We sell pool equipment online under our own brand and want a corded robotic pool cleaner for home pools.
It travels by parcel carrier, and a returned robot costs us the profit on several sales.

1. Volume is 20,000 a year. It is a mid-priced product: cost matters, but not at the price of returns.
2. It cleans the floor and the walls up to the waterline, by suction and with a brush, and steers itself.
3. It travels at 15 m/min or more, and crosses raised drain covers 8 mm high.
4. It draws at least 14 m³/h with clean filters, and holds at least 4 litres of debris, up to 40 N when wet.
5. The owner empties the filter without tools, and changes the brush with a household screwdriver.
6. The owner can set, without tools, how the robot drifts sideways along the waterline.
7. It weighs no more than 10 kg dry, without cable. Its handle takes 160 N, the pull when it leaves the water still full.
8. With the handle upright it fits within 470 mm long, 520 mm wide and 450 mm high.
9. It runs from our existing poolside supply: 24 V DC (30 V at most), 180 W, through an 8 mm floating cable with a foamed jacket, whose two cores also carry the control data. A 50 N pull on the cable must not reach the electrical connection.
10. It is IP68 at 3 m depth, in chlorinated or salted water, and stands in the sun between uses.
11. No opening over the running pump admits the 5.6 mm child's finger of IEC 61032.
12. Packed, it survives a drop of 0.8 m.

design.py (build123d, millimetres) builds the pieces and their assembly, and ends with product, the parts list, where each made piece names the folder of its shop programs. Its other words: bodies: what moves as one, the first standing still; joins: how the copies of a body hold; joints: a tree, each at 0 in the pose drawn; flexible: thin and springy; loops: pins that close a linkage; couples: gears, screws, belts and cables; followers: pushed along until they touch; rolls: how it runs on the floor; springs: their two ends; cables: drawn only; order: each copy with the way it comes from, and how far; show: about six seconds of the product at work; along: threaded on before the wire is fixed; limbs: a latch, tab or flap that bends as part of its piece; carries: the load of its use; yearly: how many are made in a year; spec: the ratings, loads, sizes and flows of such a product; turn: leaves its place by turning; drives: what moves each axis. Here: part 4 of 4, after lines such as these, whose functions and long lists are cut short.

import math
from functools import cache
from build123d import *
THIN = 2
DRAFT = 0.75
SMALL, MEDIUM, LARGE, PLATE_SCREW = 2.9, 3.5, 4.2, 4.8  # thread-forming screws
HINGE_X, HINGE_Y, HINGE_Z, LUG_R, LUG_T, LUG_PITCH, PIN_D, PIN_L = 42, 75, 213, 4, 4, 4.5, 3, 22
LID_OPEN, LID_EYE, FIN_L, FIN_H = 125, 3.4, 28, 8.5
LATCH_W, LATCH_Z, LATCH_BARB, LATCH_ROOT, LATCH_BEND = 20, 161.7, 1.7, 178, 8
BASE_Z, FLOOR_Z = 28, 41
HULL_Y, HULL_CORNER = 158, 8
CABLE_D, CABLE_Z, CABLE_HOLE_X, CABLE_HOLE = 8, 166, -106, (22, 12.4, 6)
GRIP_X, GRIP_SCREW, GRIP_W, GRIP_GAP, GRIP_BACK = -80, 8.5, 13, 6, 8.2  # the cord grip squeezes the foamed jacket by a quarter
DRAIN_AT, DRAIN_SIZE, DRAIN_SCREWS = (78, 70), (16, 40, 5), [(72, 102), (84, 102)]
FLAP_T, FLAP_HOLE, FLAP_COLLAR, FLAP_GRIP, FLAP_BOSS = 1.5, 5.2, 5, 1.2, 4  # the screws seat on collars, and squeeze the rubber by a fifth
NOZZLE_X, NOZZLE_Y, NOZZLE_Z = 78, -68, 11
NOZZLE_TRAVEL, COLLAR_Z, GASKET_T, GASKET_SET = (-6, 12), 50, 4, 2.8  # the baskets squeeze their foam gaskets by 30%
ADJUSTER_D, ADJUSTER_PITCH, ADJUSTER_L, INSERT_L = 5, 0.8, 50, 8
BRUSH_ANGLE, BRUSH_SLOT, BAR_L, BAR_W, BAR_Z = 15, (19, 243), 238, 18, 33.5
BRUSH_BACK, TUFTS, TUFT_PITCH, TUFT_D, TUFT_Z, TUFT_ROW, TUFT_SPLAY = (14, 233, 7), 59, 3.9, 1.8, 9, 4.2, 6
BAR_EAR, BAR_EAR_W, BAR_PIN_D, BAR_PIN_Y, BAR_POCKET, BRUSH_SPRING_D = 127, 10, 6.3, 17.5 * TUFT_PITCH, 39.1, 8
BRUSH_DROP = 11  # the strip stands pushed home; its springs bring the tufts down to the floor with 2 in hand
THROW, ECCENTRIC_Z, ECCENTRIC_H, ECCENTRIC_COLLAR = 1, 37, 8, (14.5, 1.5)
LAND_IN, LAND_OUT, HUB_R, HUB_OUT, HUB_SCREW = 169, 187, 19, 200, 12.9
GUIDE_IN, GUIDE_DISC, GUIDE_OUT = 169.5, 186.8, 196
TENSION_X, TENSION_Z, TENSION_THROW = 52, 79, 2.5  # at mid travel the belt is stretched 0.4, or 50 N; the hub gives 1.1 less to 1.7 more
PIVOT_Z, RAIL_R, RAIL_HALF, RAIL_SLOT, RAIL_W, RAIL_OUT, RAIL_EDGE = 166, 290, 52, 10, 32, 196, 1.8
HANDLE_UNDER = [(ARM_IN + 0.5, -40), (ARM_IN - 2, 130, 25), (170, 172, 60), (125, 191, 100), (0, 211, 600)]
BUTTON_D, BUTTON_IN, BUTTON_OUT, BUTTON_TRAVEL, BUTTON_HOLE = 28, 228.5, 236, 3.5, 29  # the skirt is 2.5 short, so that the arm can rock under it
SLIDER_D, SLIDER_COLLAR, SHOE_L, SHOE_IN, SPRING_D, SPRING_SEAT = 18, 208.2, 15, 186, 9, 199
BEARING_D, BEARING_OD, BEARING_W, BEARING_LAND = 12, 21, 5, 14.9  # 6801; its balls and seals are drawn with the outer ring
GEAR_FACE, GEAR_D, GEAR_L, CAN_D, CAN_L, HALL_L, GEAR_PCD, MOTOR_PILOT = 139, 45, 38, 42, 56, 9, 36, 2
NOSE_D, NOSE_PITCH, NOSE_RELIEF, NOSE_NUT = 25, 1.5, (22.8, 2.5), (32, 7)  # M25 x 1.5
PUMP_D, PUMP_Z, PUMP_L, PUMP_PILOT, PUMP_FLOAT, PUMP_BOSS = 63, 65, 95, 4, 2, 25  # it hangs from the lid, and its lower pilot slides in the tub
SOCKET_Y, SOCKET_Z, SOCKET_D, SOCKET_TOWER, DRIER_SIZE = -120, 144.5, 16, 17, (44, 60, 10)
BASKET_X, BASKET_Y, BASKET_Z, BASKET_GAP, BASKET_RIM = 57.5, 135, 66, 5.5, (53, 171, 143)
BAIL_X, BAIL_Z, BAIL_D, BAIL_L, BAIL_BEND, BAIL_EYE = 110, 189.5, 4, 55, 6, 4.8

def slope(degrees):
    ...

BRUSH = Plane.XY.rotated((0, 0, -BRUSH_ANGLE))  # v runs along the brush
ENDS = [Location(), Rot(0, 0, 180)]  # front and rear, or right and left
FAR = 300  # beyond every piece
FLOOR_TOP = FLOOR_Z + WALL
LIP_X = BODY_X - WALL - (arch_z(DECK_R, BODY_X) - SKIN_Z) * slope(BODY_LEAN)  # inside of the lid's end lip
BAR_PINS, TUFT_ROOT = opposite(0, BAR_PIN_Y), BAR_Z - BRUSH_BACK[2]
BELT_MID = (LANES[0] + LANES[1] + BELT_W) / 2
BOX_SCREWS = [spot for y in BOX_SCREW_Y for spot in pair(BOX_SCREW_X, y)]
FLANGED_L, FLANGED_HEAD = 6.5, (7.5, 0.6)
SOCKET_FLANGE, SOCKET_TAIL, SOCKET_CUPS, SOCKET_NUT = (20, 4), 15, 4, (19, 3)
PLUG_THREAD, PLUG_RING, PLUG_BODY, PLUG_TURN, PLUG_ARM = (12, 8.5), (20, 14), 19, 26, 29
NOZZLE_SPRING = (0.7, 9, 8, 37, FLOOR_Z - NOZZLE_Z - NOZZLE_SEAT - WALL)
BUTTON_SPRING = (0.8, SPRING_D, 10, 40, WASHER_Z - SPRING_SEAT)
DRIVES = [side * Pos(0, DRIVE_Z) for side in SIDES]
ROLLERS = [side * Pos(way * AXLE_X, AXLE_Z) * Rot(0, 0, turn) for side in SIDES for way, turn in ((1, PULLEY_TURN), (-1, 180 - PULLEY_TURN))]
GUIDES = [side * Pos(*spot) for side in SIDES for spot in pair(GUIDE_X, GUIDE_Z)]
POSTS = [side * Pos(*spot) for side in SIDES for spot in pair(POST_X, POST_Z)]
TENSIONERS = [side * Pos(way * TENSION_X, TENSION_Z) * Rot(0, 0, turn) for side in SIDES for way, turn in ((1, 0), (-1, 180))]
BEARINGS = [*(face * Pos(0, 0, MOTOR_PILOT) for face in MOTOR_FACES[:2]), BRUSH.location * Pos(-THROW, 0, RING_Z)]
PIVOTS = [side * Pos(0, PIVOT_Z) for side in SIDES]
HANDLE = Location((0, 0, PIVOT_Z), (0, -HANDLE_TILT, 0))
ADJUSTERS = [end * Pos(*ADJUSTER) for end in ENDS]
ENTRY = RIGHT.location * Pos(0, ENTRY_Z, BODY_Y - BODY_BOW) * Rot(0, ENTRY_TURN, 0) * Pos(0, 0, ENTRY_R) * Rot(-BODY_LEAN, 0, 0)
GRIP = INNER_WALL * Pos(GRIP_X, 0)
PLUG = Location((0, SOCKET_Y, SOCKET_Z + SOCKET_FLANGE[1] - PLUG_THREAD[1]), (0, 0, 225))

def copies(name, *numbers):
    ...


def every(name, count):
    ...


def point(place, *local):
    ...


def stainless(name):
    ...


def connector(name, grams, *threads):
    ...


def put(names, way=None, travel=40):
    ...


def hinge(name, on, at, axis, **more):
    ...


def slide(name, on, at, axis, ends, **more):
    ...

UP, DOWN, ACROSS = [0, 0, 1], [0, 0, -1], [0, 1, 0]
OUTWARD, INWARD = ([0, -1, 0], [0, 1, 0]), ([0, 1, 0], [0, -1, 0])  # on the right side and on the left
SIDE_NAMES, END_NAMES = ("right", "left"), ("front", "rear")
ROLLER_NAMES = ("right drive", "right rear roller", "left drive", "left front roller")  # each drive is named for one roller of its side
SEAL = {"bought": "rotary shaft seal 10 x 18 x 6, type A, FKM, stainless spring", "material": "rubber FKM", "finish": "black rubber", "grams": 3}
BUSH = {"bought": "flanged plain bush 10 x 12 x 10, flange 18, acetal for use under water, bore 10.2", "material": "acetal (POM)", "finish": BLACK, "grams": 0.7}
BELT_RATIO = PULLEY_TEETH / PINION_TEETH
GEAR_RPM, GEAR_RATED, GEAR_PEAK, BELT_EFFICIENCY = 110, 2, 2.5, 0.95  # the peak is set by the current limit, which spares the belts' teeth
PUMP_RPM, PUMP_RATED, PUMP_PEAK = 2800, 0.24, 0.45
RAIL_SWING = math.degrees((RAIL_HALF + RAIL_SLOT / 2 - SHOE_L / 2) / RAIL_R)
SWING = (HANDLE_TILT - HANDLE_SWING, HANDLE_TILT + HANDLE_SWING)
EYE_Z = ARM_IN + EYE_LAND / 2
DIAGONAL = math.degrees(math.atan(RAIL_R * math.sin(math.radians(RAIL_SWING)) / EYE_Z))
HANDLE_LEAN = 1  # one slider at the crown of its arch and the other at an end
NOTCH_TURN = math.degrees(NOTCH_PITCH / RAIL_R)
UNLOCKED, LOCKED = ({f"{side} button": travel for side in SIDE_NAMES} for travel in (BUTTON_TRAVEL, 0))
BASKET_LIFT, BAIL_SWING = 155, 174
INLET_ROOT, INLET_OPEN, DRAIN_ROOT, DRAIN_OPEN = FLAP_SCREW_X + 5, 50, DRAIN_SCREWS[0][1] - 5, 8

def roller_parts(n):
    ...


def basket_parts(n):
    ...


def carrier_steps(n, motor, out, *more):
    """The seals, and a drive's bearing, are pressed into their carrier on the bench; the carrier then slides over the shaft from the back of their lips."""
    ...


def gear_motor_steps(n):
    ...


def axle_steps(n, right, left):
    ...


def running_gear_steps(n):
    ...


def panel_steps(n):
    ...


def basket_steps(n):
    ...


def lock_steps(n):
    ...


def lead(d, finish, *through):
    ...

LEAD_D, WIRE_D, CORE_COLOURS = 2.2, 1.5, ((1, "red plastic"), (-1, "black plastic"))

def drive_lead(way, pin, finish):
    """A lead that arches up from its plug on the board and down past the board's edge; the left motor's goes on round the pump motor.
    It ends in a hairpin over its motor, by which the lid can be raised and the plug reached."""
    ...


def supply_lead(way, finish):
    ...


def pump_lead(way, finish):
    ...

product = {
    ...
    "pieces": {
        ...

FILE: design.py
        **dict.fromkeys(("Bearing inner ring", "Bearing outer ring"), {"bought": "BEARING 6801", "material": "bearing steel 100Cr6", "finish": "steel"}),  # hardened, for the belts' pull; greased for life, on the dry side of the shaft seals
        **dict.fromkeys(("Wet bearing inner ring", "Wet bearing outer ring"), stainless("BEARING 6801")),  # on the eccentric, with two rubber seals and waterproof grease
        "Carrier seal": SEAL,
        "Lower pump seal": SEAL,
        "Box seal": {"bought": "O-ring 228 x 3 EPDM", "material": "rubber EPDM", "finish": "black rubber", "grams": 6},
        "Carrier O-ring": {"bought": "ORING 25x2", "material": "rubber EPDM"},
        "Carrier nut": {**connector("lock nut M25 x 1.5, 32 across flats, 7 thick, anodised aluminium", 7, (False, NOSE_D, NOSE_PITCH, 0, NOSE_NUT[1])), "material": "aluminium 6061-T6"},
        "Carrier screw": stainless("ISO10642 M4x10"),  # bought with a locking patch on its thread
        "Inner bush": BUSH,
        "Outer bush": BUSH,
        "Centre washer": {"bought": "NYLON M10"},
        "Axle screw": stainless("ISO7045 M5x12"),  # bought with a locking patch on its thread
        "Hinge pin": {**stainless("grooved pin ISO 8740 3 x 22"), "grams": 1.2},  # its ridges bite into the cover's knuckles; drawn plain
        "Cross pin": stainless("ISO2338 3x16"),
        "Insert": {"bought": "INSERT M5x8"},
        "Lock bolt": stainless("ISO4017 M5x60"),
        "Lock washer": {**stainless("large washer ISO 7093 M5"), "grams": 1.2},
        **dict.fromkeys(("Lock nut", "Stop nut"), stainless("ISO7040 M5")),
        "Nozzle screw": stainless("ISO7045 M5x50"),
        "Propeller washer": {**stainless("large washer ISO 7093 M4"), "grams": 0.8},
        **dict.fromkeys(("Pinion screw", "Propeller screw"), stainless("ISO7045 M4x10")),  # bought with a locking patch on their threads
        **dict.fromkeys(("Drain screw", "Flap screw", "Brush screw"), {**stainless("flanged pan head screw for plastics 2.9 x 6.5, flange 7.5"), "grams": 0.7, "threads": [{"male": True, "d": SMALL, "pitch": -1.1, "from": [0, 0, 0], "to": [0, 0, -FLANGED_L]}]}),
        **dict.fromkeys(("Flange screw", "Board screw"), stainless("TAPPING 2.9x9.5")),
        "Post screw": stainless("TAPPING 2.9x13"),
        "Anode screw": stainless("TAPPING 3.5x9.5"),
        **dict.fromkeys(("Shell screw", "Box screw", "Grip screw"), stainless("TAPPING 3.5x13")),
        **dict.fromkeys(("Cover screw", "Grille screw"), stainless("TAPPING 3.5x16")),
        "Floor screw": stainless("TAPPING 4.2x13"),
        **dict.fromkeys(("Panel screw", "Ear screw", "Tension screw"), stainless("TAPPING 4.2x16")),
        "Base screw": stainless("TAPPING 4.8x16"),
        "Box socket": connector("circular connector M12 T, panel, front mount, with its seal, IP68, 63 V, 12 A", 21, (True, SOCKET_D, 1.5, 0, -SOCKET_TAIL), (False, PLUG_THREAD[0], 1, SOCKET_FLANGE[1], SOCKET_FLANGE[1] - PLUG_THREAD[1] - 0.5)),
        "Cable plug": connector("circular cable plug M12 T, angled, for cable of 6 to 8 mm, IP68, 63 V, 12 A", 23, (True, PLUG_THREAD[0], 1, 0, PLUG_THREAD[1])),
        "Socket nut": connector("panel nut M16 x 1.5, 19 across flats", 3, (False, SOCKET_D, 1.5, 0, SOCKET_NUT[1])),
        "Desiccant bag": {"bought": "silica gel bag 20 g", "material": "fabric", "finish": "white fabric", "grams": 20},
    },
    "bodies": {
        "frame": ["Chassis-1"],
        **{name: roller_parts(n) for n, name in enumerate(ROLLER_NAMES, 1)},
        **{f"{side} pinion": [f"{name}-{n}" for name in ("Drive shaft", "Bearing inner ring", "Cross pin", "Pinion", "Pinion flange", "Pinion screw")] for n, side in enumerate(SIDE_NAMES, 1)},
        **{f"guide roller {n}": [f"Guide roller-{n}"] for n in (1, 2, 3, 4)},
        **{f"upper roller {n}": [f"Upper roller-{n}"] for n in (1, 2, 3, 4)},
        **{f"tension roller {n}": [f"Tension roller-{n}"] for n in (1, 2, 3, 4)},
        "pump": ["Pump rotor-1", "Eccentric-1", "Wet bearing inner ring-1", "Propeller-1", "Propeller washer-1", "Propeller screw-1"],
        "eccentric ring": ["Wet bearing outer ring-1"],
        "brush": ["Brush bar-1", *every("Brush screw", 2)],
        "brush strip": ["Brush strip-1"],
        **{f"{side} slider": [f"Slider-{n}"] for n, side in enumerate(SIDE_NAMES, 1)},
        "handle": ["Handle core-1", "Handle cap-1", *every("Arm cover", 2), *every("Handle float", 2)],
        **{f"{side} button": [f"{name}-{n}" for name in ("Button", "Lock bolt", "Lock washer", "Lock spacer", "Lock nut", "Lock dog")] for n, side in enumerate(SIDE_NAMES, 1)},
        **{f"{end} nozzle": [f"Nozzle-{n}", f"Nozzle spring-{n}"] for n, end in enumerate(END_NAMES, 1)},
        **{f"{end} nozzle screw": [f"Nozzle screw-{n}", f"Stop nut-{n}"] for n, end in enumerate(END_NAMES, 1)},
        **{f"{end} lid": [f"Lid-{n}", f"Window-{n}"] for n, end in enumerate(END_NAMES, 1)},
        **{f"{end} basket": basket_parts(n) for n, end in enumerate(END_NAMES, 1)},
        **{f"{end} bail": [f"Bail-{n}"] for n, end in enumerate(END_NAMES, 1)},
    },
    "joins": [
        *([f"{a}-{n}", f"{b}-{n}", "press"] for n in (1, 2, 3, 4) for a, b in (("Foam sleeve", "Roller tube"), ("Roller float", "Roller tube"), ("Roller cap", "Roller tube"), ("Pulley", "Roller tube"), ("Inner bush", "Roller cap"), ("Outer bush", "Pulley flange"))),
        *([f"{a}-{n}", f"{b}-{n}", "press"] for n in (1, 2) for a, b in (("Lock nut", "Lock dog"), ("Cross pin", "Drive shaft"))),
        *([f"Bearing inner ring-{n}", f"Drive shaft-{n}", "glue"] for n in (1, 2)),  # bearing retaining compound with activator, on the dry side of the seals, keeps the ring from creeping
        *([f"Button-{n}", f"Lock washer-{n}", "snap"] for n in (1, 2)),
        *([f"Bearing outer ring-{n}", f"Seal carrier-{n}", "press"] for n in (1, 2)),
        *([f"Carrier seal-{k}", f"Seal carrier-{n}", "press"] for n in (1, 2, 3) for k in (2 * n - 1, 2 * n)),
        *([name, "Motor tub-1", "press"] for name in every("Lower pump seal", 2)),
        *([name, "Box lid-1", "press"] for name in every("Float", 2)),
        *([name, "Top cover-1", "press"] for name in every("Hinge pin", 4)),
        *([name, "Chassis-1", "press"] for name in every("Insert", 2)),  # knurled, and melted in hot
        ["Eccentric-1", "Pump rotor-1", "press"],
        ["Wet bearing inner ring-1", "Eccentric-1", "press"],
        *([name, "Chassis-1", "glue"] for name in every("Basket gasket", 2)),
        *([f"{hand} bumper-{n}", f"Side plate-{n}", "snap"] for hand in ("Right-hand", "Left-hand") for n in (1, 2)),
        ["Cable entry-1", "Shell-1", "snap"],
        ["Grommet-1", "Chassis-1", "snap"],
        *([name, "Handle core-1", "weld"] for name in ("Handle cap-1", *every("Arm cover", 2))),
        *([name, "Handle cap-1", "weld"] for name in every("Arm cover", 2)),
        *([f"Window-{n}", f"Lid-{n}", "glue"] for n in (1, 2)),
        *([cloth, f"Basket-{n}", "weld"] for n in (1, 2) for cloth in basket_parts(n)[1:6]),
        ["Desiccant bag-1", "Box lid-1", "press"],  # a soft bag, stuffed into its pocket
    ],
    "joints": [
        *(hinge(name, "frame", point(place, 0, 0, LAND_IN), ACROSS) for name, place in zip(ROLLER_NAMES, ROLLERS)),
        *(hinge(f"{side} pinion", "frame", point(place, 0, 0, GEAR_FACE + MOTOR_PILOT), ACROSS) for side, place in zip(SIDE_NAMES, DRIVES)),
        *(hinge(f"guide roller {n}", "frame", point(place, 0, 0, GUIDE_DISC), ACROSS) for n, place in enumerate(GUIDES, 1)),
        *(hinge(f"upper roller {n}", "frame", point(place, 0, 0, GUIDE_DISC), ACROSS) for n, place in enumerate(POSTS, 1)),

        *(hinge(f"tension roller {n}", "frame", point(place, TENSION_THROW, 0, BELT_MID), ACROSS) for n, place in enumerate(TENSIONERS, 1)),
        hinge("pump", "frame", [0, 0, PUMP_Z], DOWN),  # clockwise from above: the right-hand propeller then throws the water up
        hinge("eccentric ring", "pump", point(BEARINGS[2], 0, 0, BEARING_W / 2), UP),
        slide("brush", "frame", [0, 0, BAR_Z], list(BRUSH.y_dir), (-THROW, THROW)),
        slide("brush strip", "brush", [0, 0, TUFT_ROOT], DOWN, (0, BRUSH_DROP), lifted=True, holds_by="load"),
        # each slider runs in an arched slot, which is a turn about the arch's centre
        *(hinge(f"{side} slider", "frame", point(place, 0, -RAIL_R, SHOE_IN), ACROSS, range=[-RAIL_SWING, RAIL_SWING], after=UNLOCKED, holds_by=[f"Lock dog-{n}", f"Side panel-{n}"]) for n, side, place in zip((1, 2), SIDE_NAMES, PIVOTS)),
        # both eyes rock and draw inward on their sliders, and at the full diagonal the arms spring 2 mm apart each; here the right eye keeps its place
        {**hinge("handle", "right slider", point(PIVOTS[0], 0, 0, EYE_Z), ACROSS, holds_by="posed"), "type": "ball", "range": {"tilt": [-DIAGONAL, DIAGONAL], "lean": [-HANDLE_LEAN, HANDLE_LEAN], "turn": list(SWING)}},
        *(slide(f"{side} button", f"{side} slider", point(place, 0, 0, RAIL_OUT), way, (0, BUTTON_TRAVEL)) for side, place, way in zip(SIDE_NAMES, PIVOTS, INWARD)),
        *(slide(f"{end} nozzle", "frame", point(place, NOZZLE_X, NOZZLE_Y, BASE_Z), UP, NOZZLE_TRAVEL) for end, place in zip(END_NAMES, ENDS)),
        *({**hinge(f"{end} nozzle screw", "frame", point(place, 0, 0, FLOOR_TOP), UP), "type": "screw", "pitch": ADJUSTER_PITCH, "range": [360 * mm / ADJUSTER_PITCH for mm in NOZZLE_TRAVEL]} for end, place in zip(END_NAMES, ADJUSTERS)),
        *(hinge(f"{end} lid", "frame", point(place, HINGE_X, 0, HINGE_Z), way, range=[0, LID_OPEN], after={"handle.turn": swing, f"{end} latch": LATCH_BEND}, holds_by="hand") for end, place, way, swing in zip(END_NAMES, ENDS, OUTWARD, SWING)),
        *(slide(f"{end} basket", "frame", point(place, BAIL_X, 0, BAIL_Z), UP, (0, BASKET_LIFT), comes_out=True, after={"handle.turn": swing, f"{end} lid": LID_OPEN}, holds_by="hand") for end, place, swing in zip(END_NAMES, ENDS, SWING)),
        *(hinge(f"{end} bail", f"{end} basket", point(place, BAIL_X, 0, BAIL_Z), way, range=[0, BAIL_SWING], after={"handle.turn": swing, f"{end} lid": LID_OPEN}, holds_by="hand") for end, place, way, swing in zip(END_NAMES, ENDS, OUTWARD, SWING)),
    ],
    "limbs": [
        limb
        for n, end, place, way in zip((1, 2), END_NAMES, ENDS, OUTWARD)
        for limb in (
            {"name": f"{end} latch", "of": f"Lid-{n}", "box": [[LIP_X - LATCH_BARB - 1, -LATCH_W / 2 - 0.5, LATCH_Z - 6], [LIP_X + 4, LATCH_W / 2 + 0.5, LATCH_ROOT]], "at": point(place, LIP_X + 1.5, 0, LATCH_ROOT), "axis": way, "range": [0, LATCH_BEND]},
            # the flow lifts the inlet flap; the drain flap is sucked shut, and drops when the robot is lifted out
            {"name": f"{end} inlet flap", "of": f"Inlet flap-{n}", "box": [[INLET_ROOT, -FAR, -1], [FAR, FAR, FLAP_T + 1]], "at": point(place, INLET_ROOT, NOZZLE_Y, BASKET_Z + THIN + FLAP_T), "axis": way, "range": [0, INLET_OPEN]},
            {"name": f"{end} drain flap", "of": f"Drain flap-{n}", "box": [[0, 0, -1], [FAR, DRAIN_ROOT, FLAP_T + 1]], "at": point(place, DRAIN_AT[0], DRAIN_ROOT, FLOOR_Z - FLAP_T), "axis": point(place, 1, 0, 0), "range": [0, DRAIN_OPEN]},
        )
    ],
    "loops": [
        {"between": ["brush", "eccentric ring"], "type": "slot", "at": point(BEARINGS[2], 0, 0, BEARING_W / 2), "axis": UP, "along": list(BRUSH.x_dir)},
        {"between": ["left slider", "handle"], "type": "slot", "at": point(PIVOTS[1], 0, 0, EYE_Z), "axis": UP, "along": ACROSS},  # the left eye on its slider's barrel
    ],
    "couples": [
        *({"follows": f"{side} pinion", "drive": ROLLER_NAMES[2 * n - 2], "between": [f"Pinion-{n}", f"Pulley-{2 * n - 1}"], "belt": f"Belt-{2 * n - 1}"} for n, side in enumerate(SIDE_NAMES, 1)),
        *({"follows": ROLLER_NAMES[2 * n - 1], "drive": f"{side} pinion", "between": [f"Pulley-{2 * n}", f"Pinion-{n}"], "belt": f"Belt-{2 * n}"} for n, side in enumerate(SIDE_NAMES, 1)),
        *({"follows": f"tension roller {k}", "drive": f"{side} pinion", "between": [f"Tension roller-{k}", f"Pinion-{n}"], "belt": f"Belt-{k}", "crossed": True} for n, side in enumerate(SIDE_NAMES, 1) for k in (2 * n - 1, 2 * n)),
        *({"follows": f"{kind.lower()} {k}", "drive": ROLLER_NAMES[2 * n - 2], "between": [f"{kind}-{k}", f"Pulley flange-{2 * n - 1}"], "belt": f"Track-{n}"} for kind in ("Guide roller", "Upper roller") for n in (1, 2) for k in (2 * n - 1, 2 * n)),
    ],
    "followers": [{"joint": f"{end} nozzle", "between": [f"Nozzle-{n}", f"Nozzle screw-{n}"], "toward": -1} for n, end in enumerate(END_NAMES, 1)],
    "springs": [
        *({"copy": f"Button spring-{n}", "from": [f"{side} slider", point(place, 0, 0, SPRING_SEAT)], "to": [f"{side} button", point(place, 0, 0, SPRING_SEAT + BUTTON_SPRING[-1])]} for n, side, place in zip((1, 2), SIDE_NAMES, PIVOTS)),
        *({"copy": f"Nozzle spring-{n}", "from": [f"{end} nozzle", point(place, 0, 0, FLOOR_Z - NOZZLE_SPRING[-1])], "to": ["frame", point(place, 0, 0, FLOOR_Z)]} for n, end, place in zip((1, 2), END_NAMES, ADJUSTERS)),
        *({"copy": f"Brush spring-{n}", "from": ["brush strip", point(BRUSH.location, *spot, BAR_Z)], "to": ["brush", point(BRUSH.location, *spot, BAR_POCKET)]} for n, spot in enumerate(BAR_PINS, 1)),
    ],
    "rolls": {"along": [1, 0, 0], "wheels": [[name, f"Foam sleeve-{n}"] for n, name in enumerate(ROLLER_NAMES, 1)]},
    "drives": [
        *({"joint": f"{side} drive", "by": [f"Gearbox-{n}", f"Drive shaft-{n}"], "rated": round(GEAR_RATED * BELT_RATIO * BELT_EFFICIENCY, 1), "peak": round(GEAR_PEAK * BELT_RATIO * BELT_EFFICIENCY, 1), "speed": round(6 * GEAR_RPM / BELT_RATIO)} for n, side in enumerate(SIDE_NAMES, 1)),
        {"joint": "pump", "by": ["Pump motor-1", "Pump rotor-1"], "rated": PUMP_RATED, "peak": PUMP_PEAK, "speed": 6 * PUMP_RPM},
    ],
    # 24 V, 7.5 A: from the poolside supply, whose switch stops all motors, by the floating cable, its plug and the box socket to J1 and a 10 A fuse.
    # 5 V, 30 mA: from 24 V by a diode and a regulator, for the Hall sensors and the gate driver. 3.3 V, 15 mA: from 5 V, for controller and gyroscope.
    # Pump motor, 3.8 A: a low-side MOSFET with shunt and freewheel diode, by two 1 mm2 cores from the outer pins of J2.
    # Drive motors, 1.5 A and limited to 1.8 A: a DRV8871 bridge each; from J3 (right) and J4 (left), two 0.33 mm2 (AWG 22) cores to the motor and a flat three-core lead to its Hall sensor.
    # No axis has a brake.
    "cables": [
        lead(CABLE_D, "#2a6fc0 plastic", (point(ENTRY, 0, 0, 7), (0.13, 1, 0)), ((CABLE_HOLE_X, -HULL_Y - 1, CABLE_Z), (1, 1, 0)), *((point(GRIP, x, 0, GRIP_BACK / 2), (1, 0, 0)) for x in (-8, 36)), *((point(PLUG, PLUG_ARM + x, 0, PLUG_TURN), (1, 1, 0)) for x in (0, -12))),
        *(wire(way, colour) for wire in (supply_lead, pump_lead) for way, colour in CORE_COLOURS),
        *(drive_lead(way, pin, finish) for way in (1, -1) for pin, finish in ((2, "red plastic"), (1, "black plastic"), (-1, "grey plastic"))),
    ],
    "order": [
        {"group": "box lid", "steps": [
            put(["Box lid-1"]),
            carrier_steps(3, ["Pump motor-1", "Pump rotor-1"], UP),
            put(["@motor 3"], DOWN, 110),
            put(["Carrier O-ring-3"], UP),
            put(["Carrier nut-3"], UP),
            put(["Box socket-1"], UP),
            put(["Socket nut-1"], DOWN),
            put(["Desiccant bag-1"], DOWN),
            put(["Control board-1"], DOWN, 80),
            put(every("Board screw", 4), DOWN),
        ]},
        {"group": "motor box", "steps": [
            put(["Motor tub-1"]),
            put(["Lower pump seal-1"], UP, 70),
            put(["Lower pump seal-2"], UP, 70),
            *gear_motor_steps(1),
            *gear_motor_steps(2),
            put(["Box seal-1"], UP),
            put(["@box lid"], UP, 110),
            put(every("Box screw", len(BOX_SCREWS)), UP),
            {"group": "eccentric", "steps": [put(["Eccentric-1"]), put(["Wet bearing inner ring-1", "Wet bearing outer ring-1"], UP)]},
            put(["@eccentric"], DOWN),
            put(["Propeller-1"], UP),
            put(["Propeller washer-1"], UP),
            put(["Propeller screw-1"], UP),
        ]},
        {"group": "brush", "steps": [put(["Brush bar-1"]), put(every("Brush spring", 2), DOWN), put(["Brush strip-1"], DOWN), put(every("Brush screw", 2), DOWN)]},
        {"group": "base", "steps": [put(["Base plate-1"]), put(["Anode-1"], DOWN), put(["Anode screw-1"], DOWN), put(["@brush"], UP)]},
        put(["Chassis-1"]),
        put(every("Insert", 2), UP, 160),
        put(every("Basket gasket", 2), UP, 160),
        put(every("Drain flap", 2), DOWN),
        put(every("Drain screw", 4), DOWN),
        put(["@base"], DOWN),
        put(every("Base screw", 2), DOWN),
        put(every("Floor screw", 4), UP, 170),
        put(every("Nozzle spring", 2), DOWN),
        put(every("Nozzle", 2), DOWN),
        put(every("Nozzle screw", 2), DOWN, 60),
        put(every("Stop nut", 2), UP, 150),
        put(["@motor box"], UP, 160),
        put(every("Ear screw", 4), UP, 110),
        *(put([f"Slot cover-{n}"], [0, out[1] * slope(DRAFT), 1], 130) for n, out in enumerate(OUTWARD, 1)),
        put(["Grommet-1"], OUTWARD[0], 20),
        put(["Cable plug-1"], UP, 60),  # the cable is threaded, plugged in and gripped while the chassis is open
        {"put": ["Cord grip-1"], "path": [[0, 15, 0], [0, 0, 60]]},
        put(every("Grip screw", 2), [0, -1, -slope(DRAFT)]),
        put(every("Float", 2), UP, 70),
        *panel_steps(1),
        *panel_steps(2),
        {"group": "shell", "steps": [put(["Shell-1"]), put(["Cable entry-1"], OUTWARD[0], 20)]},
        put(["@shell"], UP, 110),
        put(every("Shell screw", 4), UP),
        put(["Top cover-1"], UP),
        put(every("Cover screw", 4), UP),
        put(["Duct-1"], UP),
        put(["Outlet grille-1"], UP),
        put(every("Grille screw", 2), UP),
        put(["Pinion-1"], OUTWARD[0]),
        put(["Pinion-2"], OUTWARD[1]),
        *axle_steps(1, 1, 4),
        *axle_steps(2, 2, 3),
        *running_gear_steps(1),
        *running_gear_steps(2),
        *basket_steps(1),
        *basket_steps(2),
        put(copies("Hinge pin", 1, 2), OUTWARD[0], 25),
        put(copies("Hinge pin", 3, 4), OUTWARD[1], 25),
        {"group": "handle", "steps": [put(["Handle core-1"]), *(put([f"Arm cover-{n}"], out) for n, out in enumerate(OUTWARD, 1)), *(put(names, list(Plane(HANDLE).z_dir), 90) for names in (every("Handle float", 2), ["Handle cap-1"]))]},
        put(["@handle"], UP, 90),
        *lock_steps(1),
        *lock_steps(2),
    ],
    "show": [
        {"move": {**UNLOCKED, "brush strip": TUFT_Z}, "seconds": 0.3},
        {"move": {"right slider": 2 * NOTCH_TURN, "left slider": -2 * NOTCH_TURN}, "seconds": 0.4},
        {"move": {**LOCKED, **{f"{end} inlet flap": INLET_OPEN for end in END_NAMES}}, "seconds": 0.2},
        {"move": {"roll": 350, "pump": 2160}, "seconds": 1.4, "steady": True},
        {"move": {"roll": 0, "pump": 4320}, "seconds": 1.4, "steady": True},
        {"move": {**UNLOCKED, **{f"{end} inlet flap": 0 for end in END_NAMES}}, "seconds": 0.2},
        {"move": {"right slider": 0, "left slider": 0}, "seconds": 0.3},
        {"move": {**LOCKED, "handle.turn": SWING[0]}, "seconds": 0.6},
        {"move": {"front latch": LATCH_BEND}, "seconds": 0.2},
        {"move": {"front lid": LID_OPEN}, "seconds": 0.8},
        {"move": {"front basket": 130}, "seconds": 0.8},
    ],
    "carries": [{"on": every("Basket", 2), "newtons": 40}],  # wet leaves and sand
    "spec": {
        "grams": 9000,
        "volts": 24, "watts": 180, "ip": 68,
        "loads": [{"on": "Handle core-1", "newtons": 160, "way": list(Plane(HANDLE).z_dir), "at": point(HANDLE, 0, 0, HANDLE_UNDER[-1][1])}],  # lifted out, full of water
    },
}
